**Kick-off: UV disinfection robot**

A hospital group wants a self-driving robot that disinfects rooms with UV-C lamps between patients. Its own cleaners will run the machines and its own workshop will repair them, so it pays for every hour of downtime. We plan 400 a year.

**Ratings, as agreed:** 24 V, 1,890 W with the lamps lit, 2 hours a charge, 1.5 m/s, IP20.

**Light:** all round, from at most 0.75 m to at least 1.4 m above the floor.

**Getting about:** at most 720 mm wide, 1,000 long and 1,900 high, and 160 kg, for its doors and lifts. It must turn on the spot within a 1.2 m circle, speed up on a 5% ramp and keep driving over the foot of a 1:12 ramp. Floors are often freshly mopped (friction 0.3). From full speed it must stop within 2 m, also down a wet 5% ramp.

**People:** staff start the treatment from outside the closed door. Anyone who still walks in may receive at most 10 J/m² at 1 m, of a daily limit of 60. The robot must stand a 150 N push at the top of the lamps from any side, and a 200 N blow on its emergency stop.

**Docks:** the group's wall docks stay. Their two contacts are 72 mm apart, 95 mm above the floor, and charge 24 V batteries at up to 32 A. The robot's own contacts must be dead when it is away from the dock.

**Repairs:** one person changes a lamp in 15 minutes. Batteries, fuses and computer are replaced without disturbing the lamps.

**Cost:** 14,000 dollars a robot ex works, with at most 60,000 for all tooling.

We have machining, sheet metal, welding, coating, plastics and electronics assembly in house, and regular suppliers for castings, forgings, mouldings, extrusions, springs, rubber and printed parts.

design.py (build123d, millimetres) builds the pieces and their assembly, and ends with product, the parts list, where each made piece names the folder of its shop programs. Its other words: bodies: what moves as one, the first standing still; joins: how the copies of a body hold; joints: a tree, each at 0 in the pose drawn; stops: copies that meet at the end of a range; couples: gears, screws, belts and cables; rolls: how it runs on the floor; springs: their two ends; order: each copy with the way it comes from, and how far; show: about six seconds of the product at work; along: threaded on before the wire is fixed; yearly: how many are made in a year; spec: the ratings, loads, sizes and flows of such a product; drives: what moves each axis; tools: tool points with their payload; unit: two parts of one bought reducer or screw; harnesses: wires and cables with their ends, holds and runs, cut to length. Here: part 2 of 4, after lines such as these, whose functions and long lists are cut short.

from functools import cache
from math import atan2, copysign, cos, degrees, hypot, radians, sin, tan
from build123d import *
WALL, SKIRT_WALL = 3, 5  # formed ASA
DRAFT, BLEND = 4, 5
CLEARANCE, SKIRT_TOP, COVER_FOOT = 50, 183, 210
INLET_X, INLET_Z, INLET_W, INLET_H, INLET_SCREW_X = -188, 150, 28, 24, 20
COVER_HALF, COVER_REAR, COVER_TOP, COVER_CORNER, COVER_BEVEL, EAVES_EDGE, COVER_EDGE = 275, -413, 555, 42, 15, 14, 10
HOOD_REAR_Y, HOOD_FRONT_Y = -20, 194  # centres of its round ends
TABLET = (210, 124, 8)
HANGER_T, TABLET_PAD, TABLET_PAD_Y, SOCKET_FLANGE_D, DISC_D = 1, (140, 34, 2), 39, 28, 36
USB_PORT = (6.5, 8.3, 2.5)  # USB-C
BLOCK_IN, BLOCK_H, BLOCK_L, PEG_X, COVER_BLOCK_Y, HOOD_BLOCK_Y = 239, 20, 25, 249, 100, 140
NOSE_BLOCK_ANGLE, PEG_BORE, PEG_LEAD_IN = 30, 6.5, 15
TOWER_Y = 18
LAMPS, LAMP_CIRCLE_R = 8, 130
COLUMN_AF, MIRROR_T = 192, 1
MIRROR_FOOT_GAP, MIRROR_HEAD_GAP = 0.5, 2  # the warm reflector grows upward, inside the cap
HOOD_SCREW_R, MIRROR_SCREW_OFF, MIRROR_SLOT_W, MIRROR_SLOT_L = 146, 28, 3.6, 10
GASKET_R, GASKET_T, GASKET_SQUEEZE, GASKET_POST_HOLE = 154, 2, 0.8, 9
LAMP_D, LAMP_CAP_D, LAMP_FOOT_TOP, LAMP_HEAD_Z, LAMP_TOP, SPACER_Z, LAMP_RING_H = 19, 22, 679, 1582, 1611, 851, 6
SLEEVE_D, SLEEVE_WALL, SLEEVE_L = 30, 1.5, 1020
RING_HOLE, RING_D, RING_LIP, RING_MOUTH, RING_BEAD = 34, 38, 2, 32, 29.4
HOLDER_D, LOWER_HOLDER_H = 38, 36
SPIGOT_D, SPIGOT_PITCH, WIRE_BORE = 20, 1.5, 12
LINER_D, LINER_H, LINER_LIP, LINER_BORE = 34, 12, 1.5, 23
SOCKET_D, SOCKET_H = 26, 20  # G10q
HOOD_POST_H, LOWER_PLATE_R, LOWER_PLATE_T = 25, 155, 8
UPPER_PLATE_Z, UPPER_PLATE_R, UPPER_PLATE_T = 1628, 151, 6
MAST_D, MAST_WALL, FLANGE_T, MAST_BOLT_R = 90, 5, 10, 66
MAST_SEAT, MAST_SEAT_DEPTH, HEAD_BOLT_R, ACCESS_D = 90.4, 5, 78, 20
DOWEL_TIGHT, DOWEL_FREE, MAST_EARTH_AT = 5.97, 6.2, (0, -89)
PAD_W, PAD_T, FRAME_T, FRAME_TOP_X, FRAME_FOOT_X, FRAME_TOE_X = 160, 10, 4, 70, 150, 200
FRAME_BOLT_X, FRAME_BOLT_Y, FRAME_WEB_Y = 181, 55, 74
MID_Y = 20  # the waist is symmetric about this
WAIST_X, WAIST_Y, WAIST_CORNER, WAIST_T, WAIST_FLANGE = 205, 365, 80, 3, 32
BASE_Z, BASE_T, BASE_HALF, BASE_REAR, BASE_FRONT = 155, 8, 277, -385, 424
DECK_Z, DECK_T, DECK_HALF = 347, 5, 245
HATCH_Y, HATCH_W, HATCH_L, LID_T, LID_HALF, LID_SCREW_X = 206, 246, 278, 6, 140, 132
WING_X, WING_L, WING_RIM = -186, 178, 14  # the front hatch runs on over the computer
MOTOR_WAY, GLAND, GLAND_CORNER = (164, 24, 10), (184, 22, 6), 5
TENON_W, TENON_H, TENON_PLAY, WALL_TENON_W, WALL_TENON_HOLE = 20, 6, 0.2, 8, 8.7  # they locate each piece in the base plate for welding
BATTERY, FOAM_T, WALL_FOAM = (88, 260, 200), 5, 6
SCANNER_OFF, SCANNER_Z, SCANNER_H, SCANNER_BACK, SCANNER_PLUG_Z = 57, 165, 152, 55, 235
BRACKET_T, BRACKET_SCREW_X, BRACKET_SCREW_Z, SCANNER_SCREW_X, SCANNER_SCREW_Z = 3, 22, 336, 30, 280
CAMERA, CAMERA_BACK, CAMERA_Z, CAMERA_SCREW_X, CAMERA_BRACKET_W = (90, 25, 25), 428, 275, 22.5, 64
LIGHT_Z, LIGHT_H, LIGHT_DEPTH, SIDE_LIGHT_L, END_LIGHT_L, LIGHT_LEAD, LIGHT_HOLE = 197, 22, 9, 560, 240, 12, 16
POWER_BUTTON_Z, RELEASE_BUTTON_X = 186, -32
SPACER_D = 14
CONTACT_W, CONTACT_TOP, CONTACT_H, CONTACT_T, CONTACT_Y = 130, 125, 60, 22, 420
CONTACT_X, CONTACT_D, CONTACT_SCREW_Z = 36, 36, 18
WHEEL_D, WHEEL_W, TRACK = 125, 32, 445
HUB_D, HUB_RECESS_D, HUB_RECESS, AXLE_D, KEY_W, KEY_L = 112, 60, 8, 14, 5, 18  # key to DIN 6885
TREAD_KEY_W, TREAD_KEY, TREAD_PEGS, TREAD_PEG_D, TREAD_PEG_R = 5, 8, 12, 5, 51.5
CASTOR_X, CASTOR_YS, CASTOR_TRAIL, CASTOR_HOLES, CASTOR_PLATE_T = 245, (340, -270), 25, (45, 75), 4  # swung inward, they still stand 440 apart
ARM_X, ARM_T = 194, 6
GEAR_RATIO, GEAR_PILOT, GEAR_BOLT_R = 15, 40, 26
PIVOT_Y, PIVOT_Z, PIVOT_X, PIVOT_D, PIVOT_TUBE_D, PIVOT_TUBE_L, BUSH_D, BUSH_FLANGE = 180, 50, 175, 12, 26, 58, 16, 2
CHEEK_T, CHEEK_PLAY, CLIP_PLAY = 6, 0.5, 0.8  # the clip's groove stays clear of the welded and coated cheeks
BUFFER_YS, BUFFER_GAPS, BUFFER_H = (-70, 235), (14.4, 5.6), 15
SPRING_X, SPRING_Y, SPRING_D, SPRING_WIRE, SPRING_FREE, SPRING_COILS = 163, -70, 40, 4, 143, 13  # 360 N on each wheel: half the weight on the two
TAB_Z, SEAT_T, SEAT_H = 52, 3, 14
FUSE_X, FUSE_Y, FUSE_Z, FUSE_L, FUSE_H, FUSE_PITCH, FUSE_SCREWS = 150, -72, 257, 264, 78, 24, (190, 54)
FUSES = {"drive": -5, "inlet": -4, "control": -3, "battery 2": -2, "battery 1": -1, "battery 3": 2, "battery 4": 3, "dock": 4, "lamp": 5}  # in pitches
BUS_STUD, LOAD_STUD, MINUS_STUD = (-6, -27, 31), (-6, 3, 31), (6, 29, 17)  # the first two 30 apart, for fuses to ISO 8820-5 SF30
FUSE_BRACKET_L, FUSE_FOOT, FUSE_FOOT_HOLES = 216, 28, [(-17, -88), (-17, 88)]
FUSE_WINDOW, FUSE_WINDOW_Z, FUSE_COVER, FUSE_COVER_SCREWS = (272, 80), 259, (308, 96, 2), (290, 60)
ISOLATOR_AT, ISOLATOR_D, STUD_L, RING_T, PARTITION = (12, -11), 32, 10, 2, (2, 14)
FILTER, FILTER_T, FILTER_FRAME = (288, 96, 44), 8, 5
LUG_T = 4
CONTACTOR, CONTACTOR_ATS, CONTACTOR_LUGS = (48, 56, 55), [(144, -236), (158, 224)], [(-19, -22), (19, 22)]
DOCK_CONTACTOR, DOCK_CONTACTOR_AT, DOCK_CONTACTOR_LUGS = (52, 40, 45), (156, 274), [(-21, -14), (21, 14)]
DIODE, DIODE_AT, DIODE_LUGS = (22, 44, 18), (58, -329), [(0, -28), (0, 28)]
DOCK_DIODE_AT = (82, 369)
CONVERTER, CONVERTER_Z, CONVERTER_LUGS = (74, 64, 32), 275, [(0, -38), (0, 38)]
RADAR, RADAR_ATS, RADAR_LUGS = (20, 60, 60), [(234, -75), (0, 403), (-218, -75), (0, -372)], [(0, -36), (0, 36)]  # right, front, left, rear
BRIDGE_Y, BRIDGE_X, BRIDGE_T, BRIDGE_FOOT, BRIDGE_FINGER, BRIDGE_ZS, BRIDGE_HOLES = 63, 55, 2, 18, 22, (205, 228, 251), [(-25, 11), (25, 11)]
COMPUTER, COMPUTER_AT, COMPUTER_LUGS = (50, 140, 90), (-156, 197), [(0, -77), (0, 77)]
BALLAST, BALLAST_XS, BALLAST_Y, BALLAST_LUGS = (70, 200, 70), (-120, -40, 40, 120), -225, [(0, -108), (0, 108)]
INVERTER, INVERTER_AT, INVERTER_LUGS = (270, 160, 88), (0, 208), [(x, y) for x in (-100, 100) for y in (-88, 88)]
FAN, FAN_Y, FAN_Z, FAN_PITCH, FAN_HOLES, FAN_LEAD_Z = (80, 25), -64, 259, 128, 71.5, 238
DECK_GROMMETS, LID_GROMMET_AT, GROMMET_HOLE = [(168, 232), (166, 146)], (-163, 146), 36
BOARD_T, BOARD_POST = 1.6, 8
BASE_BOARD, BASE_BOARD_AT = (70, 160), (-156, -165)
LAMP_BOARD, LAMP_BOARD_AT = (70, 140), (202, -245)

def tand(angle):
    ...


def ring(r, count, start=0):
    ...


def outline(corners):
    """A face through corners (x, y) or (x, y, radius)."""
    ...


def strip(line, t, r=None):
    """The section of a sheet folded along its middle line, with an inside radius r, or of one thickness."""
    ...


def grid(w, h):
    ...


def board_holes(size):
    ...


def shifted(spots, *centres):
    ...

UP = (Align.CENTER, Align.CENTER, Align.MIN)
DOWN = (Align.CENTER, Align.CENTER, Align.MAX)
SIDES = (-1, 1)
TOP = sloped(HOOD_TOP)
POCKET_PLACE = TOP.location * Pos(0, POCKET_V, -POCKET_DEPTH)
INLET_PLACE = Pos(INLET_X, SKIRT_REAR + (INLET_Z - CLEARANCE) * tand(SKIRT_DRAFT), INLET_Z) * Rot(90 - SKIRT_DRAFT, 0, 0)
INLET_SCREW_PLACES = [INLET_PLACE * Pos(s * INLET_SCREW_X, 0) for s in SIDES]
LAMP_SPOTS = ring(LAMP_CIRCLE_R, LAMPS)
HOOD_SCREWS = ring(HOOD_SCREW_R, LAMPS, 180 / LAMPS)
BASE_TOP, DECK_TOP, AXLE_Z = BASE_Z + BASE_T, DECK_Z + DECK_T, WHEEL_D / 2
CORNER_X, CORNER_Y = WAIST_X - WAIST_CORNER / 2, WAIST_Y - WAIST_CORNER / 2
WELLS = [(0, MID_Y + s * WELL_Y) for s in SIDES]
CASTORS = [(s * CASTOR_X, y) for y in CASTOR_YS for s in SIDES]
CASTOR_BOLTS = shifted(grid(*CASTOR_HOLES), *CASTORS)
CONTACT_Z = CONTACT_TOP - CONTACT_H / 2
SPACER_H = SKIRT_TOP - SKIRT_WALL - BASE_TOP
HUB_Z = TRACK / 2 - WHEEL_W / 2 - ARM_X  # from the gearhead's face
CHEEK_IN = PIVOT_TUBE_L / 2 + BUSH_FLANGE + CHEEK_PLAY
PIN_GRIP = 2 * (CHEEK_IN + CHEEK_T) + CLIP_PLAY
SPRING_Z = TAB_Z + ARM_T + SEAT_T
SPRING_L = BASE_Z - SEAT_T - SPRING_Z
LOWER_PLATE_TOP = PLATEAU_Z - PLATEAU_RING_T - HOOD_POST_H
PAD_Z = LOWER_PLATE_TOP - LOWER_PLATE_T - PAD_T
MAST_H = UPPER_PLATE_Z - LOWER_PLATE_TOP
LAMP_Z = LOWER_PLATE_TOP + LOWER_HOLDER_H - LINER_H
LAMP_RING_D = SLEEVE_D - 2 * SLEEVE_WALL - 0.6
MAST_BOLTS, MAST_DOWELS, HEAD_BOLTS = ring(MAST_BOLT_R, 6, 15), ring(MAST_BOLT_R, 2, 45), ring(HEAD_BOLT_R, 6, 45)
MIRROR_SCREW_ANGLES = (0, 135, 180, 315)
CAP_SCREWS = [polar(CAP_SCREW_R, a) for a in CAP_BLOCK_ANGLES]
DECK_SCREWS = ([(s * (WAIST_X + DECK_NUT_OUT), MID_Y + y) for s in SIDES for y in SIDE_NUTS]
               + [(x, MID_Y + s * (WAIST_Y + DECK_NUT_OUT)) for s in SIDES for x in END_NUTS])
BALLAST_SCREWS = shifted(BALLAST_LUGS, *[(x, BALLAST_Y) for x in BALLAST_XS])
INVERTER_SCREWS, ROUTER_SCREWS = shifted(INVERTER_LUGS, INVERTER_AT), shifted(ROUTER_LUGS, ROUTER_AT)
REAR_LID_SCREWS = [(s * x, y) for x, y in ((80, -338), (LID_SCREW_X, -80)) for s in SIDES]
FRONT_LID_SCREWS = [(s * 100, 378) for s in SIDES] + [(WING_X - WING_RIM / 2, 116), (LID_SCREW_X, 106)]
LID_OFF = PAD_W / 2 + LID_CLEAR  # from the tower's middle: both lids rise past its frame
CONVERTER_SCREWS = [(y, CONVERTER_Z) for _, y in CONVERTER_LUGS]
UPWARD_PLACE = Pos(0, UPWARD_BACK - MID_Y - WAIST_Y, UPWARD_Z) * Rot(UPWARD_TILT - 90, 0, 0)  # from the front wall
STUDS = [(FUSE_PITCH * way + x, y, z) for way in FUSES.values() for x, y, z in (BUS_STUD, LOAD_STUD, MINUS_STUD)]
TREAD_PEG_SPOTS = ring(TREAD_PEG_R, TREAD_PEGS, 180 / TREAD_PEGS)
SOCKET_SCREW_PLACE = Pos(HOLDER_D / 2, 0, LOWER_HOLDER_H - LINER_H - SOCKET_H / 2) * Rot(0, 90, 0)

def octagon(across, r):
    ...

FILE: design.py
def make_fuse_bracket():
    high = FUSE_Z - BASE_TOP
    with BuildPart() as p:
        extrude(Plane.XZ * strip([(-FUSE_FOOT, LUG_T / 2), (-LUG_T / 2, LUG_T / 2), (-LUG_T / 2, high + FUSE_H / 2)], LUG_T), FUSE_BRACKET_L / 2, both=True)
        with Locations(*FUSE_FOOT_HOLES):
            Hole(2.25)
        with Locations(Plane.YZ), Locations(*shifted(grid(*FUSE_SCREWS), (0, high))):
            Hole(2.25)
    return p.part


def make_cable_bridge():
    """Carries cables across between the two pairs of batteries, so that none lies over a pack."""
    high = BRIDGE_ZS[-1] - BASE_TOP + BRIDGE_FINGER / 2
    with BuildPart() as p:
        extrude(Plane.YZ * strip([(BRIDGE_FOOT, BRIDGE_T / 2), (BRIDGE_T / 2, BRIDGE_T / 2), (BRIDGE_T / 2, high)], BRIDGE_T), BRIDGE_X + BRIDGE_FINGER / 2, both=True)
        with BuildSketch(Plane.XZ), Locations((0, high)):
            RectangleRounded(2 * BRIDGE_X - BRIDGE_FINGER, 2 * (high - BRIDGE_FINGER), 8)
        extrude(amount=-BRIDGE_T, mode=Mode.SUBTRACT)
        fillet(p.edges().filter_by(Axis.Y).group_by(Axis.Z)[-1], 3)
        with Locations(*BRIDGE_HOLES):
            Hole(2.25)
    return p.part


def gland_notches():
    """Place and radius of the notch for each motor, brake and encoder lead."""
    return sorted((s * (ARM_X + z), r) for s in SIDES for z, r in ((MOTOR_LEAD, 5), (BRAKE_LEAD, 3), (ENCODER_LEAD, 3.5)))


def make_gland_strip():
    """A pair of them closes the motor way round the leads, against dust from the floor."""
    length, width, t = GLAND
    with BuildPart() as p:
        with BuildSketch():
            add(outline([(-length / 2, 0), (length / 2, 0), (length / 2, width, GLAND_CORNER), (-length / 2, width, GLAND_CORNER)]))
            for x, r in gland_notches():
                with Locations((x, 0)):
                    Circle(r, mode=Mode.SUBTRACT)
        extrude(amount=t)
    return p.part


def hatch_lid(corners, holes):
    """Closes the hatch over a pair of batteries, and lifts off with what it carries."""
    with BuildPart() as p:
        extrude(outline(corners), LID_T)
        for size, spots in holes:
            with Locations(*spots):
                Hole(size / 2)
    return p.part


def make_ballast_plate():
    wide, rear, step = BALLAST_XS[-1] + BALLAST[0] / 2 - 2, BALLAST_Y - BALLAST[1] / 2 - 22, BALLAST_Y + BALLAST[1] / 2 + 20
    half = [(wide, rear, 6), (wide, step, 6), (LID_HALF, step + 15, 6), (LID_HALF, TOWER_Y - LID_OFF, 6)]
    return hatch_lid(half + [(-x, y, r) for x, y, r in half[::-1]], ((4, BALLAST_SCREWS), (4.5, REAR_LID_SCREWS)))


def make_inverter_plate():
    """Its wing covers the computer and carries the router."""
    rear, front, wing, step = TOWER_Y + LID_OFF, MID_Y + HATCH_Y + HATCH_L / 2 + 24, WING_X - WING_RIM, COMPUTER_AT[1] + WING_L / 2 + WING_RIM
    corners = [(LID_HALF, rear, 6), (LID_HALF, front, 25), (-LID_HALF, front, 25), (-LID_HALF, step, 6), (wing, step, 25), (wing, rear, 6)]
    return hatch_lid(corners, ((4, INVERTER_SCREWS + ROUTER_SCREWS), (4.5, FRONT_LID_SCREWS), (GROMMET_HOLE, [LID_GROMMET_AT])))


def board(size):
    with BuildPart() as p:
        Box(*size, BOARD_T, align=UP)
        with Locations(*board_holes(size)):
            Hole(1.6)
    return p.part


def make_base_board():
    return board(BASE_BOARD)


def make_lamp_board():
    return board(LAMP_BOARD)


# ======== Sprung drive carriers and wheels

def make_carrier_arm():
    """Drawn with x forward and y up from the floor. Its two horns meet the buffers."""
    rear, front = (BASE_Z - BUFFER_H - gap for gap in BUFFER_GAPS)
    tail, nose, low = SPRING_Y - 28, BUFFER_YS[1] + 20, TAB_Z - 6
    with BuildPart() as p:
        with BuildSketch():
            add(outline([(tail, low, 5), (-42, low, 10), (-24, AXLE_Z - 33, 15), (PIVOT_Y + 16, AXLE_Z - 33, 20), (nose, front - 18, 15), (nose, front, 3),
                         (nose - 32, front, 3), (PIVOT_Y - 10, PIVOT_Z + 25, 25), (20, AXLE_Z + 40, 20), (-30, AXLE_Z + 40, 20), (BUFFER_YS[0] + 18, rear, 3), (tail, rear, 5)]))
        extrude(amount=ARM_T / 2, both=True)
        with Locations((0, AXLE_Z)):
            Hole(GEAR_PILOT / 2 + 0.15)
            with Locations(*ring(GEAR_BOLT_R, 4, 45)):
                Hole(2.75)
        with Locations((PIVOT_Y, PIVOT_Z)):
            Hole(PIVOT_TUBE_D / 2 + 0.1)
    return p.part


def make_spring_tab():
    with BuildPart() as p:
        with BuildSketch():
            add(outline([(-21, -21, 12), (ARM_X - SPRING_X, -21), (ARM_X - SPRING_X, 21), (-21, 21, 12)]))
        extrude(amount=ARM_T)
        Hole(2.5)
    return p.part


def make_pivot_tube():
    with BuildPart() as p:
        Cylinder(PIVOT_TUBE_D / 2, PIVOT_TUBE_L)
        Hole(BUSH_D / 2)
        chamfer(p.edges().filter_by(GeomType.CIRCLE), 0.5)
    return p.part


def make_pivot_cheek():
    with BuildPart() as p:
        with BuildSketch():
            add(outline([(-17, -20, 14), (17, -20, 14), (32, BASE_Z - PIVOT_Z), (-32, BASE_Z - PIVOT_Z)]))
            with Locations((0, BASE_Z - PIVOT_Z)):
                Rectangle(TENON_W, 2 * TENON_H)
        extrude(amount=CHEEK_T / 2, both=True)
        Hole(PIVOT_D / 2)
    return p.part


def make_pivot_pin():
    with BuildPart() as p:
        Cylinder(9, 3, align=UP)
        Cylinder(PIVOT_D / 2 - 0.025, PIN_GRIP + 5, align=DOWN)
        chamfer(p.edges().sort_by(Axis.Z)[0], 1)
        chamfer(p.edges().sort_by(Axis.Z)[-1], 0.5)
        with BuildSketch(Plane.XY.offset(-PIN_GRIP)):  # groove for DIN 6799 9
            Circle(PIVOT_D)
            Circle(4.5, mode=Mode.SUBTRACT)
        extrude(amount=-1.15, mode=Mode.SUBTRACT)
    return p.part


def make_spring_seat():
    with BuildPart() as p:
        Cylinder(SPRING_D / 2, SEAT_T, align=UP)
        Cylinder(SPRING_D / 2 - SPRING_WIRE - 1, SEAT_H, align=UP)
        chamfer(p.edges().sort_by(Axis.Z)[-1], 2)
        Hole(2.75)
    return p.part


def tube(outside, bore, length):
    with BuildPart() as p:
        Cylinder(outside / 2, length, align=UP)
        Hole(bore / 2)
    return p.part


def make_drive_spring():
    return tube(SPRING_D, SPRING_D - 2 * SPRING_WIRE, SPRING_L)


def make_skirt_spacer():
    return tube(SPACER_D, 5.5, SPACER_H)


def make_wheel_hub():
    with BuildPart() as p:
        Cylinder(HUB_D / 2, WHEEL_W)
        with Locations((0, 0, WHEEL_W / 2)):
            CounterBoreHole(AXLE_D / 2, HUB_RECESS_D / 2, HUB_RECESS)
        rims = p.edges().filter_by(GeomType.CIRCLE).group_by(Axis.Z)
        chamfer(rims[0] + rims[-1], 0.5)
        with BuildSketch():  # the tread keys into this groove
            Circle(HUB_D / 2)
            Circle(HUB_D / 2 - TREAD_KEY, mode=Mode.SUBTRACT)
        extrude(amount=TREAD_KEY_W / 2, both=True, mode=Mode.SUBTRACT)
        with Locations(*TREAD_PEG_SPOTS):  # and runs from there into these holes, which carry the torque
            Hole(TREAD_PEG_D / 2)
        Box(AXLE_D / 2 + 2.3, KEY_W, WHEEL_W, align=(Align.MIN, Align.CENTER, Align.CENTER), mode=Mode.SUBTRACT)
    return p.part


def make_wheel_tread():
    """Moulded on to the blasted and primed rim, and through the hub's holes."""
    half, r = WHEEL_W / 2 - 1, WHEEL_D / 2
    with BuildPart() as p:
        with BuildSketch(Plane.XZ) as s:
            with BuildLine():
                Polyline((r - 1.5, half), (HUB_D / 2, half), (HUB_D / 2, -half), (r - 1.5, -half))
                ThreePointArc((r - 1.5, -half), (r, 0), (r - 1.5, half))
            make_face()
            fillet(s.vertices().group_by(Axis.X)[-1], 3)
            with Locations((HUB_D / 2, 0)):
                Rectangle(TREAD_KEY, TREAD_KEY_W, align=(Align.MAX, Align.CENTER))
        revolve(axis=Axis.Z)
        with Locations(*TREAD_PEG_SPOTS):
            Cylinder(TREAD_PEG_D / 2, WHEEL_W)
    return p.part


# ======== Upper frame and tower

FRAME_H = PAD_Z - DECK_TOP
FRAME_LEAN = atan2(FRAME_FOOT_X - FRAME_TOP_X, FRAME_H - FRAME_T / 2)


def leg_x(z):
    """The middle of a frame leg at a height above the deck."""
    return FRAME_FOOT_X - (z - FRAME_T / 2) * tan(FRAME_LEAN)


def make_frame_leg():
    top = FRAME_H - FRAME_T / 2 * sin(FRAME_LEAN)
    with BuildPart() as p:
        extrude(Plane.XZ * strip([(FRAME_TOE_X, FRAME_T / 2), (FRAME_FOOT_X, FRAME_T / 2), (leg_x(top), top)], FRAME_T), PAD_W / 2, both=True)
        with Locations(*[(FRAME_BOLT_X, s * FRAME_BOLT_Y) for s in SIDES]):
            Hole(4.5, FRAME_T)
    return p.part


def make_frame_web():
    inner = lambda z: leg_x(z) - FRAME_T / 2 / cos(FRAME_LEAN) - 0.1
    with BuildPart() as p:
        with BuildSketch():
            add(outline([(-inner(10), 10), (inner(10), 10), (inner(FRAME_H), FRAME_H), (-inner(FRAME_H), FRAME_H)]))
            add(outline([(s * (inner(z) - 32), z, 14) for s, z in ((-1, -30), (1, -30), (1, FRAME_H - 45), (-1, FRAME_H - 45))]), mode=Mode.SUBTRACT)
        extrude(amount=FRAME_T / 2, both=True)
    return p.part


def make_mast_pad():
    with BuildPart() as p:
        with BuildSketch():
            RectangleRounded(PAD_W, PAD_W + 6, 5)
        extrude(amount=PAD_T)
        Hole(30)
        with Locations(*MAST_BOLTS):
            Hole(4)
        with Locations(*MAST_DOWELS):
            Hole(DOWEL_TIGHT / 2)
    return p.part


def make_lower_lamp_plate():
    with BuildPart() as p:
        Cylinder(LOWER_PLATE_R, LOWER_PLATE_T, align=UP)
        for size, spots in ((60, [(0, 0)]), (SPIGOT_D, LAMP_SPOTS), (4, HOOD_SCREWS), (9, MAST_BOLTS), (DOWEL_FREE, MAST_DOWELS), (4.5, [MAST_EARTH_AT])):
            with Locations(*spots):
                Hole(size / 2)
    return p.part


def make_upper_lamp_plate():
    with BuildPart() as p:
        Cylinder(UPPER_PLATE_R, UPPER_PLATE_T, align=UP)
        for size, spots in ((60, [(0, 0)]), (RING_HOLE, LAMP_SPOTS), (6.6, HEAD_BOLTS), (DOWEL_FREE, MAST_DOWELS), (4.5, CAP_SCREWS)):
            with Locations(*spots):
                Hole(size / 2)
    return p.part


def make_mast():
    return tube(MAST_D, MAST_D - 2 * MAST_WALL, MAST_H - 2 * (FLANGE_T - MAST_SEAT_DEPTH))


def mirror_screw_places(z):
    return [Rot(0, 0, a) * Pos(COLUMN_AF / 2, MIRROR_SCREW_OFF * (1 if a % 180 else -1), z) * Rot(0, 90, 0) for a in MIRROR_SCREW_ANGLES]


def mast_flange(seat, holes):  # the tube stands on the shoulder of its seat; the welding fixture clocks both flanges by their dowel holes
    with BuildPart() as p:
        extrude(octagon(COLUMN_AF - 2 * MIRROR_T, 4), FLANGE_T)
        with Locations(seat):
            CounterBoreHole(MAST_D / 2 - MAST_WALL, MAST_SEAT / 2, MAST_SEAT_DEPTH)
        for size, spots in holes:
            with Locations(*spots):
                Hole(size / 2)
        with Locations(*mirror_screw_places(FLANGE_T / 2)):
            Hole(1.5, 11)
    return p.part


def make_mast_foot():
    return mast_flange(Plane.XY.offset(FLANGE_T), ((9, MAST_BOLTS), (DOWEL_FREE, MAST_DOWELS), (4, [MAST_EARTH_AT])))


def make_mast_head():
    """A long driver reaches the foot's screws through its wide holes."""
    return mast_flange(Plane.YX, ((ACCESS_D, MAST_BOLTS), (DOWEL_TIGHT, MAST_DOWELS), (6, HEAD_BOLTS)))


def make_reflector():
    """Half of the column: one flat mirror behind each of four lamps."""
    corners = [Vector(*c) for c in ring((COLUMN_AF - MIRROR_T) / 2 / cos(radians(180 / LAMPS)), LAMPS, -180 / LAMPS)[:5]]
    for end, inward in ((0, 1), (4, 3)):
        corners[end] += (corners[inward] - corners[end]).normalized() * 0.5
    with BuildPart() as p:
        extrude(Plane.XY.offset(MIRROR_FOOT_GAP) * strip([(c.X, c.Y) for c in corners], MIRROR_T), MAST_H - MIRROR_FOOT_GAP - MIRROR_HEAD_GAP)
        with Locations(*mirror_screw_places(FLANGE_T / 2)):
            Hole(1.7, 2)
        with BuildSketch(*[Plane(place) for place in mirror_screw_places(MAST_H)]):  # open slots take up the mast's length
            SlotOverall(2 * MIRROR_SLOT_L, MIRROR_SLOT_W)
        extrude(amount=2, both=True, mode=Mode.SUBTRACT)
    return p.part


def make_lower_holder():
    with BuildPart() as p:
        Cylinder(HOLDER_D / 2, LOWER_HOLDER_H, align=UP)
        Cylinder(SPIGOT_D / 2, LOWER_PLATE_T, align=DOWN)  # M20 x 1.5
        chamfer(p.edges().sort_by(Axis.Z)[0], 1)
        with Locations((0, 0, LOWER_HOLDER_H)):
            CounterBoreHole(SOCKET_D / 2 + 0.1, LINER_D / 2, LINER_H, LINER_H + SOCKET_H)
        chamfer(p.edges().group_by(Axis.Z)[-1], 0.5)
        Hole(WIRE_BORE / 2)
        with Locations(SOCKET_SCREW_PLACE):
            Hole(2, 8)
        with BuildSketch():  # thread relief
            Circle(SPIGOT_D / 2)
            Circle(SPIGOT_D / 2 - 1.1, mode=Mode.SUBTRACT)
        extrude(amount=-2.5, mode=Mode.SUBTRACT)
    return p.part


def make_sleeve_liner():  # keeps the quartz off the metal
    with BuildPart() as p:
        Cylinder((LINER_D + 0.08) / 2, LINER_H, align=UP)
        chamfer(p.edges().sort_by(Axis.Z)[0], 0.5)
        with Locations((0, 0, LINER_H)):
            CounterBoreHole(LINER_BORE / 2 - 0.3, SLEEVE_D / 2 + 0.2, LINER_H - LINER_LIP)
        chamfer(p.edges().group_by(Axis.Z)[-1].sort_by(SortBy.RADIUS)[0], 0.5)
    return p.part


def make_sleeve_ring():  # buttons into the upper plate; the sleeve is pushed through its bead, and slides in it as the mast grows warm
    half = [(RING_BEAD / 2, 0.5), (RING_MOUTH / 2, UPPER_PLATE_T / 2 + RING_LIP), (RING_D / 2, UPPER_PLATE_T / 2 + RING_LIP, 0.5),
            (RING_D / 2, UPPER_PLATE_T / 2, 0.5), (RING_HOLE / 2, UPPER_PLATE_T / 2)]
    with BuildPart() as p:
        revolve(Plane.XZ * outline(half + [(c[0], -c[1], *c[2:]) for c in half[::-1]]), Axis.Z)
    return p.part


def make_drip_gasket():  # under the plateau ring; it closes on column and holders
    with BuildPart() as p:
        with BuildSketch():
            Circle(GASKET_R)
            add(octagon(COLUMN_AF - GASKET_SQUEEZE, 2 * MIRROR_T), mode=Mode.SUBTRACT)
            for size, spots in ((HOLDER_D - GASKET_SQUEEZE, LAMP_SPOTS), (GASKET_POST_HOLE, HOOD_SCREWS)):
                with Locations(*spots):
                    Circle(size / 2, mode=Mode.SUBTRACT)
        extrude(amount=GASKET_T)
    return p.part

# ======== Bought parts

def turned(*lengths):
    """Cylinders along z, each (diameter, from, to)."""
    with BuildPart() as p:
        for d, start, end in lengths:
            with Locations((0, 0, start)):
                Cylinder(d / 2, end - start, align=UP)
    return p.part


def hollow(outside, inside):
    with BuildPart() as p:
        add(turned(*outside))
        add(turned(*inside), mode=Mode.SUBTRACT)
    return p.part


def make_cap_screw(d, length):
    head, key = {3: (5.5, 2.5), 4: (7, 3), 5: (8.5, 4), 6: (10, 5), 8: (13, 6)}[d]
    with BuildPart() as p:
        add(turned((d, -length, 0), (head, 0, d)))
        chamfer([p.edges().sort_by(Axis.Z)[i] for i in (0, -1)], d / 10)
        with BuildSketch(Plane.XY.offset(d)):
            RegularPolygon(key / 2, 6, major_radius=False)
        extrude(amount=-0.55 * d, mode=Mode.SUBTRACT)
    return p.part


def make_button_screw(d, length):
    head, high, key = 1.9 * d, 0.55 * d, {3: 2, 4: 2.5, 5: 3}[d]
    with BuildPart() as p:
        with BuildSketch(Plane.XZ):
            with BuildLine():
                Polyline((0.38 * d, high), (0, high), (0, -length), (d / 2, -length), (d / 2, 0), (head / 2, 0), (head / 2, 0.15 * high))
                RadiusArc((0.38 * d, high), (head / 2, 0.15 * high), d)
            make_face()
        revolve(axis=Axis.Z)
        with BuildSketch(Plane.XY.offset(high)):
            RegularPolygon(key / 2, 6, major_radius=False)
        extrude(amount=-0.6 * high, mode=Mode.SUBTRACT)
    return p.part


def make_nut(d, across, high):
    with BuildPart() as p:
        with BuildSketch():
            RegularPolygon(across / 2, 6, major_radius=False)
        extrude(amount=high)
        Hole(d / 2)
    return p.part


def make_hex_post(d, high):
    with BuildPart() as p:
        with BuildSketch():
            RegularPolygon({3: 5.5, 4: 7}[d] / 2, 6, major_radius=False)
        extrude(amount=high)
        Cylinder(d / 2, 2 * d, align=DOWN)
        with Locations((0, 0, high)):
            Hole(d / 2, 2 * d)
    return p.part


def make_clinch_nut(d):
    shank, body, high = {4: (5.4, 7.9, 2), 5: (6.4, 8.7, 2), 6: (8.7, 11, 4), 8: (10.58, 12.7, 5.5)}[d]
    return hollow([(shank, -0.9, 0), (body, 0, high)], [(d, -1, high)])


def make_dowel(length):
    with BuildPart() as p:
        Cylinder(3, length, align=UP)
        chamfer(p.edges().filter_by(GeomType.CIRCLE), 0.6)
    return p.part


def make_e_clip():
    with BuildPart() as p:
        add(tube(18.5, 9, 1.1))
        Box(20, 7.6, 4, align=(Align.MIN, Align.CENTER, Align.CENTER), mode=Mode.SUBTRACT)
    return p.part


def make_blind_grommet(hole, panel):
    rim = hole + hole / 6
    return turned((rim, -2, 0), (hole, 0, panel), (rim, panel, panel + 2))


def make_grommet(hole, panel):
    with BuildPart() as p:
        add(make_blind_grommet(hole, panel))
        Hole(hole / 2 - 2)
    return p.part


def make_cable_bush():
    return hollow([(LIGHT_HOLE + 0.08, 0, WAIST_T), (LIGHT_HOLE + 3, WAIST_T, WAIST_T + 1.5)], [(LIGHT_HOLE - 3, 0, WAIST_T + 1.5)])


def make_set_screw():
    with BuildPart() as p:
        Cylinder(2, 6, align=DOWN)
        chamfer(p.edges().sort_by(Axis.Z)[0], 0.45)
        with BuildSketch():
            RegularPolygon(1, 6, major_radius=False)
        extrude(amount=-2.3, mode=Mode.SUBTRACT)
    return p.part


def make_grooved_pin():
    with BuildPart() as p:
        add(make_dowel(50))
        add(turned((6.06, 2, 20)))  # the ridges of its three grooves
    return p.part


def make_tie_mount():
    with BuildPart() as p:
        Box(20, 20, 1.5, align=UP)
        Box(10, 8, 5, align=UP)
        with Locations((0, 0, 1.5)):
            Box(5.5, 8, 2, align=UP, mode=Mode.SUBTRACT)
    return p.part


# The gearmotor lies along z, with its mounting face at 0 and its leads toward +y.

def make_gear_case():
    with BuildPart() as p:
        add(hollow([(62, -70, 0), (GEAR_PILOT, 0, 5)], [(14, -70, -66), (54, -66, -28), (30, -28, -26), (35, -26, -2), (30, -2, 5)]))
        chamfer(p.edges().group_by(Axis.Z)[-1].sort_by(SortBy.RADIUS)[-1], 0.5)
        with Locations(*ring(GEAR_BOLT_R, 4, 45)):
            Hole(2.5, 12)
    return p.part


KEY_PLACE = Pos(AXLE_D / 2 - 3, 0, HUB_Z + 12) * Rot(0, 90, 0)
SHAFT_END = HUB_Z + WHEEL_W - HUB_RECESS - 0.5


def make_key():
    with BuildPart() as p:
        with BuildSketch():
            SlotOverall(KEY_L, KEY_W)
        extrude(amount=KEY_W)
    return p.part


def make_output_shaft():
    """With its planet carrier; the planets are not drawn"""
    with BuildPart() as p:
        add(hollow([(50, -64, -30), (21, -30, -26), (17, -26, HUB_Z), (AXLE_D - 0.02, HUB_Z, SHAFT_END)], [(14, -64, -42), (6, SHAFT_END - 16, SHAFT_END)]))
        chamfer(p.edges().group_by(Axis.Z)[-1].sort_by(SortBy.RADIUS)[-1], 0.5)
        add(KEY_PLACE * make_key(), mode=Mode.SUBTRACT)
    return p.part


MOTOR_LEAD, BRAKE_LEAD, ENCODER_LEAD, LEAD_R = -126, -155, -179, 38


def with_outlet(case, z, d):
    with BuildPart() as p:
        add(case)
        with Locations(Plane.XZ), Locations((0, z, -LEAD_R)):
            Cylinder(d / 2, 15, align=UP)
    return p.part


def make_motor_stator():
    return with_outlet(hollow([(66, -140, -70)], [(12, -140, -70), (22, -138, -72), (35, -131, -79)]), MOTOR_LEAD, 18)


def make_motor_rotor():
    return turned((8, -184, -66), (34, -128, -82), (11, -131, -79))


def make_brake():
    return with_outlet(hollow([(60, -170, -140)], [(9, -170, -140)]), BRAKE_LEAD, 10)


def make_encoder():
    return with_outlet(hollow([(52, -188, -170)], [(9, -185, -170)]), ENCODER_LEAD, 12)


# The castor is drawn from the floor under its swivel; the wheel trails toward -y.

def make_castor_plate():
    with BuildPart() as p:
        with BuildSketch(Plane.XY.offset(BASE_Z)):
            RectangleRounded(CASTOR_HOLES[0] + 20, CASTOR_HOLES[1] + 20, 10)
            with Locations(*grid(*CASTOR_HOLES)):
                Circle(4.5, mode=Mode.SUBTRACT)
        extrude(amount=-CASTOR_PLATE_T)
        add(turned((62, BASE_Z - 11, BASE_Z - CASTOR_PLATE_T), (20, BASE_Z - 22, BASE_Z - 11), (32, BASE_Z - 25, BASE_Z - 22)))  # ball race and king pin
    return p.part


def make_castor_fork():
    crown, t = BASE_Z - 21.9, CASTOR_TRAIL
    leg = outline([(24, crown), (-24, crown), (-t - 17, AXLE_Z + 10, 30), (-t - 14, AXLE_Z - 15, 12), (-t + 14, AXLE_Z - 15, 12), (20, crown - 30, 30)])
    with BuildPart() as p:
        add(hollow([(68, crown, crown + 10.8)], [(20.1, crown, BASE_Z)]))
        for s in SIDES:
            extrude(Plane.YZ.offset(s * (WHEEL_W / 2 + 2.2)) * leg, s * 3)
        with Locations((0, -t, AXLE_Z)):
            Cylinder(6, WHEEL_W + 13, rotation=(0, 90, 0))
    return p.part


def make_castor_wheel():
    r, w = WHEEL_D / 2, WHEEL_W / 2
    half = [(6.05, w + 2), (15, w + 2), (17, 6, 2), (46, 6, 2), (48, w), (r, w, 11)]
    with BuildPart() as p:
        revolve(Plane.XZ * outline(half + [(c[0], -c[1], *c[2:]) for c in half[::-1]]), Axis.Z)
    return p.part


def case(size, lugs, fins=0):
    """The housing of a bought unit, with a foot for its screws and grooves between cooling fins in two sides."""
    w, l, h = size
    with BuildPart() as p:
        Box(w, l, h, align=UP)
        fillet(p.edges().filter_by(Axis.Y).group_by(Axis.Z)[-1], 3)
        Box(w, max(l, 2 * max(y for _, y in lugs) + 12), LUG_T, align=UP)
        with Locations(*lugs):
            Hole(2.25)
        if fins:
            with Locations(*[(s * w / 2, 0, 10 + (h - 18) * i / (fins - 1)) for s in SIDES for i in range(fins)]):
                Box(8, l, 4, mode=Mode.SUBTRACT)
    return p.part


def with_sockets(housing, top, sockets):
    """sockets: (x, y, width, length) of each, standing 4 above the top."""
    with BuildPart() as p:
        add(housing)
        for x, y, w, l in sockets.values():
            with Locations((x, y, top)):
                Box(w + 3, l + 3, 4, align=UP)
            with Locations((x, y, top + 4)):
                Box(w, l, 1, align=DOWN, mode=Mode.SUBTRACT)
    return p.part


BATTERY_SOCKETS = {"power": (0, -105, 11, 22), "enable": (0, -72, 9, 7)}
CONTACTOR_SOCKETS = {"rear": (4, -12, 14, 14), "front": (4, 12, 14, 14), "coil": (-14, 12, 7, 14)}
DOCK_CONTACTOR_SOCKETS = {"rear": (4, -10, 11, 11), "front": (4, 10, 11, 11), "coil": (-15, 6, 7, 14)}
DIODE_SOCKETS = {"in": (0, 12, 16, 9), "out": (0, -12, 16, 9)}
DOCK_DIODE_SOCKETS = {"in": (0, 11, 11, 11), "out": (0, -3.5, 11, 11), "sense": (0, -16.5, 9, 7)}
RADAR_SOCKETS = {"out": (0, -14, 10, 10), "chain": (0, 14, 10, 10)}
SAFETY_SOCKETS = {"drive": (-24, -35, 11, 35), "front": (-24, 3, 11, 31.5), "feed": (-24, 37, 11, 24), "rear": (0, -28, 11, 46.5), "link": (0, 26, 11, 50.5),
                  "radars": (22, -24, 11, 31.5), "inverter": (22, 12, 11, 20), "lamps": (22, 40, 11, 16)}
CONTROLLER_SOCKETS = {"supply": (30, -46, 22, 11), "logic": (-30, -50, 10, 10), "safety": (16, 52, 18, 10), "usb": (-30, 48, 13, 7),
                      "motor 1": (2, -28, 9, 20), "brake 1": (2, -8, 7, 7), "encoder 1": (-18, -4, 8, 14),
                      "motor 2": (26, 26, 9, 20), "brake 2": (4, 14, 7, 7), "encoder 2": (-30, 8, 8, 14)}
COMPUTER_SOCKETS = {"supply": (10, -60, 12, 12), "bus": (-11, -60, 12, 11), "net": (-8, -40, 14, 14), "drive": (12, -22, 17, 9),
                    "scanner 2": (12, -4, 17, 9), "scanner 1": (-10, 26, 17, 9), "camera": (10, 48, 17, 9), "upward": (12, 26, 17, 9)}
BALLAST_SOCKETS = {"lamp a": (-16, 92, 21, 15), "lamp b": (16, 92, 21, 15), "in": (-15, -92, 16, 15), "through": (15, -40, 16, 15),
                   "bus in": (12, 20, 11, 12.5), "bus through": (-12, 20, 11, 12.5)}
INVERTER_SOCKETS = {"dc plus": (105, 16, 14, 14), "dc minus": (105, 36, 14, 14), "remote": (110, -58, 11, 16), "ac": (-112, -50, 16, 15)}
ROUTER_SOCKETS = {"net": (4, -10, 14, 14), "supply": (12, 24, 8, 8)}


def make_battery():
    with BuildPart() as p:
        Box(*BATTERY, align=UP)
        fillet(p.edges().filter_by(Axis.Z), 6)
    return with_sockets(p.part, BATTERY[2], BATTERY_SOCKETS)


def make_inverter():
    with BuildPart() as p:
        add(case(INVERTER, INVERTER_LUGS, 8))
        for s in SIDES:  # grilles of its own two fans, which blow from the rear to the front
            with Locations(Plane((0, s * INVERTER[1] / 2, INVERTER[2] / 2), x_dir=(1, 0, 0), z_dir=(0, s, 0))), GridLocations(110, 0, 2, 1):
                Hole(29, 2)
        with Locations(Plane.XZ.offset(INVERTER[1] / 2)), Locations((108, 60)):  # the RCD breaker faces the rear, and is reached from the right side with the hood on
            Box(36, 44, 12, mode=Mode.SUBTRACT)
            Box(14, 8, 6, align=DOWN)
    return with_sockets(p.part, INVERTER[2], INVERTER_SOCKETS)


def make_contactor(size, lugs, sockets):
    with BuildPart() as p:
        add(case(size, lugs))
        with Locations(*[(x * 1.1, y * 1.1, LUG_T) for x, y in lugs]):
            Box(16, 14, size[2], align=UP, mode=Mode.SUBTRACT)
    return with_sockets(p.part, size[2], sockets)


def make_outlet_cap():
    w, l = (side + 3 for side in BALLAST_SOCKETS["through"][2:])
    with BuildPart() as p:
        Box(w + 3, l + 3, 6, align=UP)
        Box(w - 0.2, l - 0.2, 4, align=UP, mode=Mode.SUBTRACT)
    return p.part


def make_precharge_resistor():
    """Comes wired across the contactor's main terminals."""
    with BuildPart() as p:
        with Locations((CONTACTOR[0] / 2 + 5, -6, CONTACTOR[2] - 9)):
            Box(10, 34, 10)
    return p.part


def make_fuse_bank():
    """z points at the window. The fuses lie between partitions on the lower step, the minus bar on the upper; the isolator stands in the middle of the batteries' ways, with the others at both ends."""
    step, deep = (LOAD_STUD[1] + MINUS_STUD[1]) / 2, LOAD_STUD[2]
    knob = WAIST_X + FUSE_COVER[2] + 1 - FUSE_X - deep
    with BuildPart() as p:
        extrude(Plane.YZ * outline([(-FUSE_H / 2, 0), (FUSE_H / 2, 0), (FUSE_H / 2, MINUS_STUD[2]), (step, MINUS_STUD[2]), (step, deep), (-FUSE_H / 2, deep)]), FUSE_L / 2, both=True)
        with Locations(*[(FUSE_PITCH * way + LOAD_STUD[0], (BUS_STUD[1] + LOAD_STUD[1]) / 2, deep) for way in FUSES.values()]):
            Box(12, 14, 8, align=UP)
        with Locations(*[(FUSE_PITCH * (way + 0.5) + LOAD_STUD[0], -FUSE_H / 2, deep) for way in FUSES.values() if way + 1 in FUSES.values()]):
            Box(PARTITION[0], FUSE_H / 2 + step - 4, PARTITION[1], align=(Align.CENTER, Align.MIN, Align.MIN))
        with Locations(*STUDS):
            Cylinder(3, STUD_L, align=UP)
            with Locations((0, 0, RING_T)):
                add(make_nut(6, 10, 5.2))
        with Locations((*ISOLATOR_AT, deep)):
            Cylinder(ISOLATOR_D / 2, knob, align=UP)
            Box(10, ISOLATOR_D - 2, knob + 14, align=UP)
        with Locations(*grid(*FUSE_SCREWS)):
            Hole(2, 8)
    return p.part


def make_stud_cap():
    with BuildPart() as p:
        Cylinder(7, STUD_L, align=UP)
        fillet(p.edges().sort_by(Axis.Z)[-1], 2)
        with BuildSketch():
            RegularPolygon(4.9, 6, major_radius=False)
        extrude(amount=STUD_L - 1.5, mode=Mode.SUBTRACT)
    return p.part


def make_air_filter():
    """Its deep frame goes over both fans."""
    w, h, deep = FILTER
    with BuildPart() as p:
        with BuildSketch():
            RectangleRounded(w, h, 6)
        extrude(amount=deep)
        Box(w - 2 * FILTER_FRAME, h - 2 * FILTER_FRAME, deep - FILTER_T, align=UP, mode=Mode.SUBTRACT)
        with Locations((0, 0, deep)), GridLocations((w - FILTER_FRAME) / 3, 0, 3, 1):  # the mat lies back in its frame
            Box((w - FILTER_FRAME) / 3 - FILTER_FRAME, h - 2 * FILTER_FRAME, 3, mode=Mode.SUBTRACT)
    return p.part


def make_radar():
    """Looks toward +x, through the plastic cover."""
    with BuildPart() as p:
        add(case(RADAR, RADAR_LUGS))
        with BuildSketch(Plane.YZ.offset(RADAR[0] / 2)), Locations((0, RADAR[2] / 2 + 4)):
            RectangleRounded(RADAR[1] - 14, RADAR[2] - 22, 5)
        extrude(amount=-0.5, mode=Mode.SUBTRACT)
    return with_sockets(p.part, RADAR[2], RADAR_SOCKETS)


SCANNER_SOCKETS = {"system": (16, "M12 8", 15), "usb": (-16, "M8 4", 11)}


def make_scanner():
    """Hangs upside down, looking toward +y."""
    with BuildPart() as p:
        Cone(41, 47, 50, align=UP)
        fillet(p.edges().sort_by(Axis.Z)[0], 4)
        with BuildSketch(Plane.XY.offset(50)):
            add(outline([(-51, -SCANNER_BACK, 6), (51, -SCANNER_BACK, 6), (51, 51, 50), (-51, 51, 50)]))
        extrude(amount=SCANNER_H - 50)
        with Locations(Plane.XZ.offset(SCANNER_BACK)):
            with Locations(*[(s * SCANNER_SCREW_X, SCANNER_SCREW_Z - SCANNER_Z) for s in SIDES]):
                Hole(2.5, 9)
            with Locations(*[(x, SCANNER_PLUG_Z - SCANNER_Z) for x, *_ in SCANNER_SOCKETS.values()]):
                Cylinder(7, 8, align=UP)
    return p.part


def make_camera():
    w, depth, h = CAMERA
    with BuildPart() as p:
        with BuildSketch():
            SlotOverall(w, h)
        extrude(amount=depth)
        with GridLocations(2 * CAMERA_SCREW_X, 0, 2, 1):
            Hole(1.5, 6)
        with Locations(*[(x, 0, depth) for x in (-32, -17, 8, 32)]):  # lenses
            Hole(4.5, 1)
    return p.part


INLET_FLANGE, INLET_DEPTH = 6, 28


def make_charging_inlet():
    with BuildPart() as p:
        with BuildSketch():
            RectangleRounded(2 * INLET_SCREW_X + 10, INLET_H + 6, 4)
        extrude(amount=-INLET_FLANGE)
        Box(INLET_W + 4, INLET_H, INLET_DEPTH, align=DOWN)
        Box(21.5, 10.5, 12, align=DOWN, mode=Mode.SUBTRACT)  # XT90
        with GridLocations(2 * INLET_SCREW_X, 0, 2, 1):
            Hole(1.5)
    return p.part


def make_light_strip(length):
    with BuildPart() as p:
        with Locations((0, 1, 0)):
            Box(length - 6, 2, 12)
    return p.part


BUTTON_L, STOP_L, DOCK_L = 36, 45, 20


def make_button():
    with BuildPart() as p:
        add(turned((20, -BUTTON_L, -14), (22, -14, 0), (26, 0, 3)))
        chamfer(p.edges().sort_by(Axis.Z)[-1], 1.5)
        Cylinder(9, 4, align=UP)
    return p.part


def make_stop_switch():
    with BuildPart() as p:
        add(turned((21, -STOP_L, -14), (22, -14, 0), (44, 0, 2), (28, 2, 12)))
    return p.part


def make_stop_head():
    with BuildPart() as p:
        add(turned((20, 12, 18), (40, 18, 29)))
        fillet(p.edges().sort_by(Axis.Z)[-1], 7)
    return p.part


SCREEN = (TABLET[0] - 22, TABLET[1] - 22, 1)


def usb_tongue():
    with BuildPart() as p:
        with BuildSketch(Plane.YZ.offset(TABLET[0] / 2)), Locations((0, TABLET[2] / 2)):
            SlotOverall(*USB_PORT[1:])
        extrude(amount=-USB_PORT[0])
    return p.part


def make_tablet():
    with BuildPart() as p:
        with BuildSketch():
            RectangleRounded(*TABLET[:2], 14)
        extrude(amount=TABLET[2])
        fillet(p.edges().group_by(Axis.Z)[0], 2)
        with Locations((0, 0, TABLET[2])):
            Box(*SCREEN, align=DOWN, mode=Mode.SUBTRACT)
        add(usb_tongue(), mode=Mode.SUBTRACT)
    return p.part


def make_tablet_contact():
    """The socket's mate, stuck to the tablet's back: a centre contact and a ring inside a ring magnet, with a flat lead to an angled plug in the tablet's port."""
    edge, t = TABLET[0] / 2, TABLET_PAD[2]
    with BuildPart() as p:
        Cylinder(DISC_D / 2, t, align=DOWN)
        with BuildSketch(Plane.XY.offset(-t)):
            for r in (8, 3.5):
                Circle(r)
                Circle(r - 1, mode=Mode.SUBTRACT)
        extrude(amount=0.3, mode=Mode.SUBTRACT)
        Box(edge, 10, 0.5, align=(Align.MIN, Align.CENTER, Align.MAX))
        with Locations((edge, 0, -0.5)):
            Box(3, 12, TABLET[2] - 1, align=(Align.MIN, Align.CENTER, Align.MIN))
        add(usb_tongue())
    return p.part


def make_tablet_socket():
    """Its spring pins, drawn pushed in, stand in a ring magnet."""
    with BuildPart() as p:
        add(hollow([(20, -DOCK_L, -14), (22, -14, 0), (SOCKET_FLANGE_D, 0, HANGER_T)], [(16, 0, HANGER_T)]))
        with Locations((0, 0), *ring(5.25, 2)):
            Cylinder(1, HANGER_T, align=UP)
    return p.part


def make_screen():
    with BuildPart() as p:
        Box(*SCREEN, align=DOWN)
    return p.part


LAMP_PINS = grid(6.35, 7.9)  # G10q


def make_lamp_socket():
    with BuildPart() as p:
        Cylinder(SOCKET_D / 2, SOCKET_H, align=DOWN)
        with Locations(*LAMP_PINS):
            Hole(1.2, 9)
    return p.part


def make_lamp_foot():
    with BuildPart() as p:
        Cylinder(LAMP_CAP_D / 2, LAMP_FOOT_TOP - LAMP_Z, align=UP)
        with Locations(*LAMP_PINS):
            Cylinder(1.2, 7.5, align=DOWN)
    return p.part


def make_lamp_head():
    """Its flange centres the lamp in the sleeve."""
    high = LAMP_TOP - LAMP_HEAD_Z
    return turned((LAMP_CAP_D, 0, high), (LAMP_RING_D, high - LAMP_RING_H, high))


def make_fan_guard():
    with BuildPart() as p:
        with BuildSketch():
            for r in (37, 29, 21, 13):
                Circle(r)
                Circle(r - 2, mode=Mode.SUBTRACT)
            for angle in (45, -45):
                Rectangle(hypot(FAN_HOLES, FAN_HOLES), 3, angle)
            with Locations(*grid(FAN_HOLES, FAN_HOLES)):
                Circle(4.2)
                Circle(2.2, mode=Mode.SUBTRACT)
        extrude(amount=1)
    return p.part


def make_fan():
    size, depth = FAN
    with BuildPart() as p:
        with BuildSketch():
            RectangleRounded(size, size, 4)
            Circle(size / 2 - 2, mode=Mode.SUBTRACT)
            Circle(16)
            with Locations(*grid(FAN_HOLES, FAN_HOLES)):
                Circle(2.2, mode=Mode.SUBTRACT)
        extrude(amount=depth)
        with PolarLocations(27, 4):  # struts
            Box(25, 3, 3, align=UP)
        with Locations((0, 0, 14)), PolarLocations(25, 7):  # blades
            Box(22, 16, 1.2, rotation=(45, 0, 0))
    return p.part


# ======== Where each copy stands

def level(spots, z, flip=False):
    return [Pos(x, y, z) * Rot(180 * flip, 0, 0) for x, y in spots]


def tower(spots, z, flip=False):
    return level(shifted(spots, (0, TOWER_Y)), z, flip)


def outward(s, x, y, z):
    """z points out to the side s, y up."""
    return Plane((s * x, y, z), x_dir=(0, s, 0), z_dir=(s, 0, 0)).location


def on_axles(*along):
    return [outward(s, ARM_X + z, 0, AXLE_Z) for s in SIDES for z in along]


def pairs(places, x, y, z, turn):
    return [place * Pos(s * x, y, z) * turn for place in places for s in SIDES]


HERE, CENTRE, FLIP = [Location()], [(0, 0)], Rot(180, 0, 0)
AHEAD, ASTERN, UPRIGHT = Rot(-90, 0, 0), Rot(90, 0, 0), Plane.YZ.location
SIDE_WALLS = [Pos(s * WAIST_X, MID_Y) * Rot(0, 0, -90 * s) for s in SIDES]
END_WALLS = [Pos(0, MID_Y + s * WAIST_Y) * Rot(0, 0, 90 - 90 * s) for s in SIDES]
CORNER_WALLS = [Pos(x * CORNER_X, MID_Y + y * CORNER_Y) * Rot(0, 0, degrees(atan2(-x, y))) for x, y in ((-1, 1), (1, -1), (-1, -1), (1, 1))]
FRONT_LEFT, REAR_RIGHT, REAR_LEFT, FRONT_RIGHT = CORNER_WALLS
SCANNER_WALLS = [FRONT_LEFT, REAR_RIGHT]
PIVOTS = [outward(s, PIVOT_X, PIVOT_Y, PIVOT_Z) for s in SIDES]
SPRINGS = [(s * SPRING_X, SPRING_Y) for s in SIDES]
SEATS = level(SPRINGS, TAB_Z + ARM_T) + level(SPRINGS, BASE_Z, True)
CONTACT_FACE = Pos(0, CONTACT_Y + CONTACT_T, CONTACT_Z) * AHEAD
FUSE_PLACE = outward(1, FUSE_X, FUSE_Y, FUSE_Z)
BRIDGES = [Pos(0, MID_Y + s * BRIDGE_Y, BASE_TOP) * Rot(0, 0, 90 + 90 * s) for s in SIDES]
POWER_PLACE, RELEASE_PLACE = [FRONT_RIGHT * Pos(x, 0, POWER_BUTTON_Z) * AHEAD for x in (0, RELEASE_BUTTON_X)]
HOLDERS = [place * Rot(0, 0, 360 * i / LAMPS) for i, place in enumerate(tower(LAMP_SPOTS, LOWER_PLATE_TOP))]
NOSE_BLOCKS = [Pos(0, HOOD_FRONT_Y) * Rot(0, 0, 90 - s * NOSE_BLOCK_ANGLE) * Pos(PEG_X - 0.3, 0, DECK_TOP + BLOCK_H / 2) * ASTERN for s in SIDES]
TABLET_PLACE = POCKET_PLACE * Pos(0, 0, HANGER_T + TABLET_PAD[2])
FUSE_COVER_PLACE = outward(1, WAIST_X, FUSE_Y, FUSE_WINDOW_Z)
CAMERA_PLACES = [Pos(0, CAMERA_BACK, CAMERA_Z) * AHEAD, END_WALLS[1] * UPWARD_PLACE]
INSIDE_X, LENGTHWISE = WAIST_X - WAIST_T, Rot(0, 0, 90)


def on_wall(wall, spots, y, turn):
    """Places at (along, high) of a wall, y from its outside."""
    return [wall * Pos(x, y, z) * turn for x, z in spots]


def in_end_wall(n, x, z, turn=LENGTHWISE):
    return f"End wall-{n}", END_WALLS[n - 1] * Pos(x, -WAIST_T, z) * ASTERN * turn


def in_hood_side(y, z):
    return "Hood-1", Pos(COVER_HALF - (z - COVER_FOOT) * tand(DRAFT), y, z) * Rot(0, -90 - DRAFT, 0) * LENGTHWISE * Pos(0, 0, WALL)


def on_leg(n, high):
    return f"Frame leg-{n}", outward(SIDES[n - 1], leg_x(high), TOWER_Y, DECK_TOP + high) * Rot(-degrees(FRAME_LEAN), 0, 0) * Pos(0, 0, FRAME_T / 2)


# Cable tie mounts and what each sticks to: x along the cable, z off the surface
TIES = {**{name: ("Side wall-1", outward(1, -INSIDE_X, y, z))
           for name, y, z in (("left rear", -62, 300), ("left middle", 60, 300), ("router rear", -95, 326), ("router front", 40, 326), ("bus", 60, 272), ("bus rear", -62, 272))},
        **{name: ("Fuse wall-1", outward(-1, -INSIDE_X, y, z)) for name, y, z in (("lamp plus", 130, 262), ("lamp minus", 130, 292), ("dock", 130, 322), ("dock branch", 200, 322))},
        "inlet under": ("Base plate-1", Pos(-115, BASE_REAR + 12, BASE_Z) * FLIP), "inlet wall": in_end_wall(1, 0, 240, Location()), "inlet up": in_end_wall(1, -70, 255),
        "dock minus": in_end_wall(2, -CONTACT_X, 220),
        **{f"corner {pole}": ("Button wall-1", FRONT_RIGHT * Pos(-25, -WAIST_T, z) * ASTERN) for pole, z in (("plus", 265), ("minus", 300))},
        **{f"{name} {side}": (f"Cable bridge-{n}", BRIDGES[n - 1] * Pos(s * BRIDGE_X * (3 - 2 * n), BRIDGE_T, z - BASE_TOP) * AHEAD)
           for n, names in ((1, ("control", "feed", "drive")), (2, ("scanner", "torque", "data"))) for name, z in zip(names, BRIDGE_ZS) for s, side in ((-1, "left"), (1, "right"))},
        **{name: ("Fuse bracket-1", outward(-1, LUG_T - FUSE_X, y, z))
           for name, y, z in (("rear branch", -135, 186), ("rear trunk", -10, 186), ("data rear", -135, 209), ("data front", -10, 209), ("drive", -110, 251), ("enable", -10, 283))},
        **{name: ("Base plate-1", Pos(x, y, BASE_TOP) * LENGTHWISE) for name, x, y in (("safety branch", 107, 110), ("scanner floor", -110, 150))},
        **{name: (f"Corner wall-{i + 1}", SCANNER_WALLS[i] * Pos(0, -WAIST_T, LIGHT_Z - 12) * ASTERN) for i, name in enumerate(("front lights", "rear lights"))},
        "button branch": ("Contactor-2", outward(-1, CONTACTOR[0] / 2 - CONTACTOR_ATS[1][0], CONTACTOR_ATS[1][1] + 8, POWER_BUTTON_Z)),
        "mains": ("Deck-1", Pos(-185, -220, DECK_TOP) * LENGTHWISE),
        **{name: ("Deck-1", Pos(212, y, DECK_TOP) * LENGTHWISE) for name, y in (("link front", 30), ("link rear", -80), ("radar right", 225))},
        **{name: ("Deck-1", Pos(x, y, DECK_TOP) * Rot(0, 0, a)) for name, x, y, a in (
            ("nose right", 160, 335, -50), ("nose left", -160, 335, 50), ("radar left", -226, 232, 90), ("radar middle", -212, 110, 90), ("radar back", -213, -220, 90), ("radar rear", -110, -368, 0))},
        "earth": ("Frame web-1", Pos(leg_x(110) - 18, TOWER_Y - FRAME_WEB_Y - FRAME_T / 2, DECK_TOP + 110) * ASTERN * Rot(0, 0, 90 + degrees(FRAME_LEAN))),
        "mains leg": on_leg(1, 95), "radar leg": on_leg(2, 95), "left leg": on_leg(1, 155), "right leg": on_leg(2, 155),
        **{name: ("Hood-1", POCKET_PLACE * Pos(x, 45, -WALL) * FLIP) for name, x in (("hood left", -60), ("hood middle", 70))},
        "hood right": ("Hood-1", TOP.location * Pos(175, 255, -WALL) * FLIP * Rot(0, 0, 60)), "hood side": in_hood_side(150, 505), "hood rear": in_hood_side(50, 525)}
PLACES = {
    "Base plate": level(CENTRE, BASE_Z),
    "Battery well": level(WELLS, CLEARANCE),
    "Side wall": SIDE_WALLS[:1],
    "Fuse wall": SIDE_WALLS[1:],
    "End wall": END_WALLS,
    "Corner wall": SCANNER_WALLS,
    "Blank wall": [REAR_LEFT],
    "Button wall": [FRONT_RIGHT],
    "Pivot cheek": [place * Pos(0, 0, s * (CHEEK_IN + CHEEK_T / 2)) for place in PIVOTS for s in SIDES],
    "Contact plate": [Pos(0, CONTACT_Y, CONTACT_Z) * ASTERN],
    "Deck nut": level(DECK_SCREWS, DECK_Z - WAIST_T, True),
    "Bracket nut": pairs(SCANNER_WALLS, BRACKET_SCREW_X, -WAIST_T, BRACKET_SCREW_Z, ASTERN) + pairs(END_WALLS[1:], BRACKET_SCREW_X, -WAIST_T, BRACKET_SCREW_Z - 8, ASTERN),
    "Converter nut": on_wall(REAR_LEFT, CONVERTER_SCREWS, 0, AHEAD),
    "Carrier arm": [Pos(s * (ARM_X + ARM_T / 2), 0) * UPRIGHT for s in SIDES],
    "Spring tab": [Pos(s * SPRING_X, SPRING_Y, TAB_Z) * Rot(0, 0, 90 - 90 * s) for s in SIDES],
    "Pivot tube": PIVOTS,
    "Pivot bush": [place * turn * Pos(0, 0, PIVOT_TUBE_L / 2) for place in PIVOTS for turn in (Location(), FLIP)],
    "Pivot pin": [place * Pos(0, 0, CHEEK_IN + CHEEK_T) for place in PIVOTS],
    "Pivot clip": [place * Pos(0, 0, CHEEK_IN + CHEEK_T - PIN_GRIP - 1.12) * Rot(0, 0, 90) for place in PIVOTS],
    "Spring seat": SEATS,
    "Seat screw": [place * Pos(0, 0, SEAT_H) for place in SEATS],
    "Drive spring": level(SPRINGS, SPRING_Z),
    "Buffer": level([(s * (ARM_X + 1), y) for s in SIDES for y in BUFFER_YS], BASE_Z),
    "Gear case": on_axles(0),
    "Output shaft": on_axles(0),
    "Output bearing": on_axles(-26, -12),
    "Shaft seal": on_axles(-1),
    "Sun pinion": on_axles(0),
    "Motor stator": on_axles(0),
    "Motor rotor": on_axles(0),
    "Rotor bearing": on_axles(-138, -79),
    "Motor brake": on_axles(0),
    "Motor encoder": on_axles(0),
    "Wheel hub": on_axles(HUB_Z + WHEEL_W / 2),
    "Wheel tread": on_axles(HUB_Z + WHEEL_W / 2),
    "Wheel key": [place * KEY_PLACE for place in on_axles(0)],
    "Wheel washer": on_axles(SHAFT_END + 0.5),
    "Wheel lock washer": on_axles(SHAFT_END + 2.5),
    "Wheel screw": on_axles(SHAFT_END + 4.3),
    "Gearmotor screw": [place * Pos(*spot) for place in on_axles(ARM_T) for spot in ring(GEAR_BOLT_R, 4, 45)],
    "Castor plate": level(CASTORS, 0),
    "Castor fork": level(CASTORS, 0),
    "Castor wheel": [Pos(x, y - CASTOR_TRAIL, AXLE_Z) * UPRIGHT for x, y in CASTORS],
    "Castor washer": level(CASTOR_BOLTS, BASE_Z - CASTOR_PLATE_T, True),
    "Castor screw": level(CASTOR_BOLTS, BASE_Z - CASTOR_PLATE_T - 2, True),
    "Contact block": [CONTACT_FACE],
    "Charge contact": pairs([CONTACT_FACE], CONTACT_X, 0, 0, Location()),
    "Contact nut": pairs([CONTACT_FACE], CONTACT_X, 0, -CONTACT_T, FLIP) + pairs([CONTACT_FACE], CONTACT_X, 0, -CONTACT_T - 6.4, FLIP),
    "Contact screw": [CONTACT_FACE * Pos(0, s * CONTACT_SCREW_Z, -8) for s in SIDES],
    "Charging inlet": [INLET_PLACE * Pos(0, 0, -SKIRT_WALL)],
    "Inlet screw": INLET_SCREW_PLACES,
    "Inlet diode": [Pos(*DIODE_AT, BASE_TOP) * LENGTHWISE],
    "Dock diode": [Pos(*DOCK_DIODE_AT, BASE_TOP) * LENGTHWISE],
    "Converter": on_wall(REAR_LEFT, [(0, CONVERTER_Z)], -WAIST_T, ASTERN * LENGTHWISE),
    "Converter screw": on_wall(REAR_LEFT, CONVERTER_SCREWS, -WAIST_T - LUG_T, ASTERN),
    "Fuse bracket": level([(FUSE_X, FUSE_Y)], BASE_TOP),
    "Fuse bank": [FUSE_PLACE],
    "Bank screw": [FUSE_PLACE * place for place in level(grid(*FUSE_SCREWS), -LUG_T, True)],
    "Stud cap": [FUSE_PLACE * Pos(x, y, z + RING_T) for x, y, z in STUDS],
    "Fuse cover": [FUSE_COVER_PLACE],
    "Fuse cover screw": [FUSE_COVER_PLACE * place for place in level(grid(*FUSE_COVER_SCREWS), FUSE_COVER[2])],
    "Air filter": [outward(-1, WAIST_X, FAN_Y, FAN_Z)],
    "Contactor": level(CONTACTOR_ATS, BASE_TOP),
    "Precharge resistor": level(CONTACTOR_ATS, BASE_TOP),
    "Dock contactor": level([DOCK_CONTACTOR_AT], BASE_TOP),
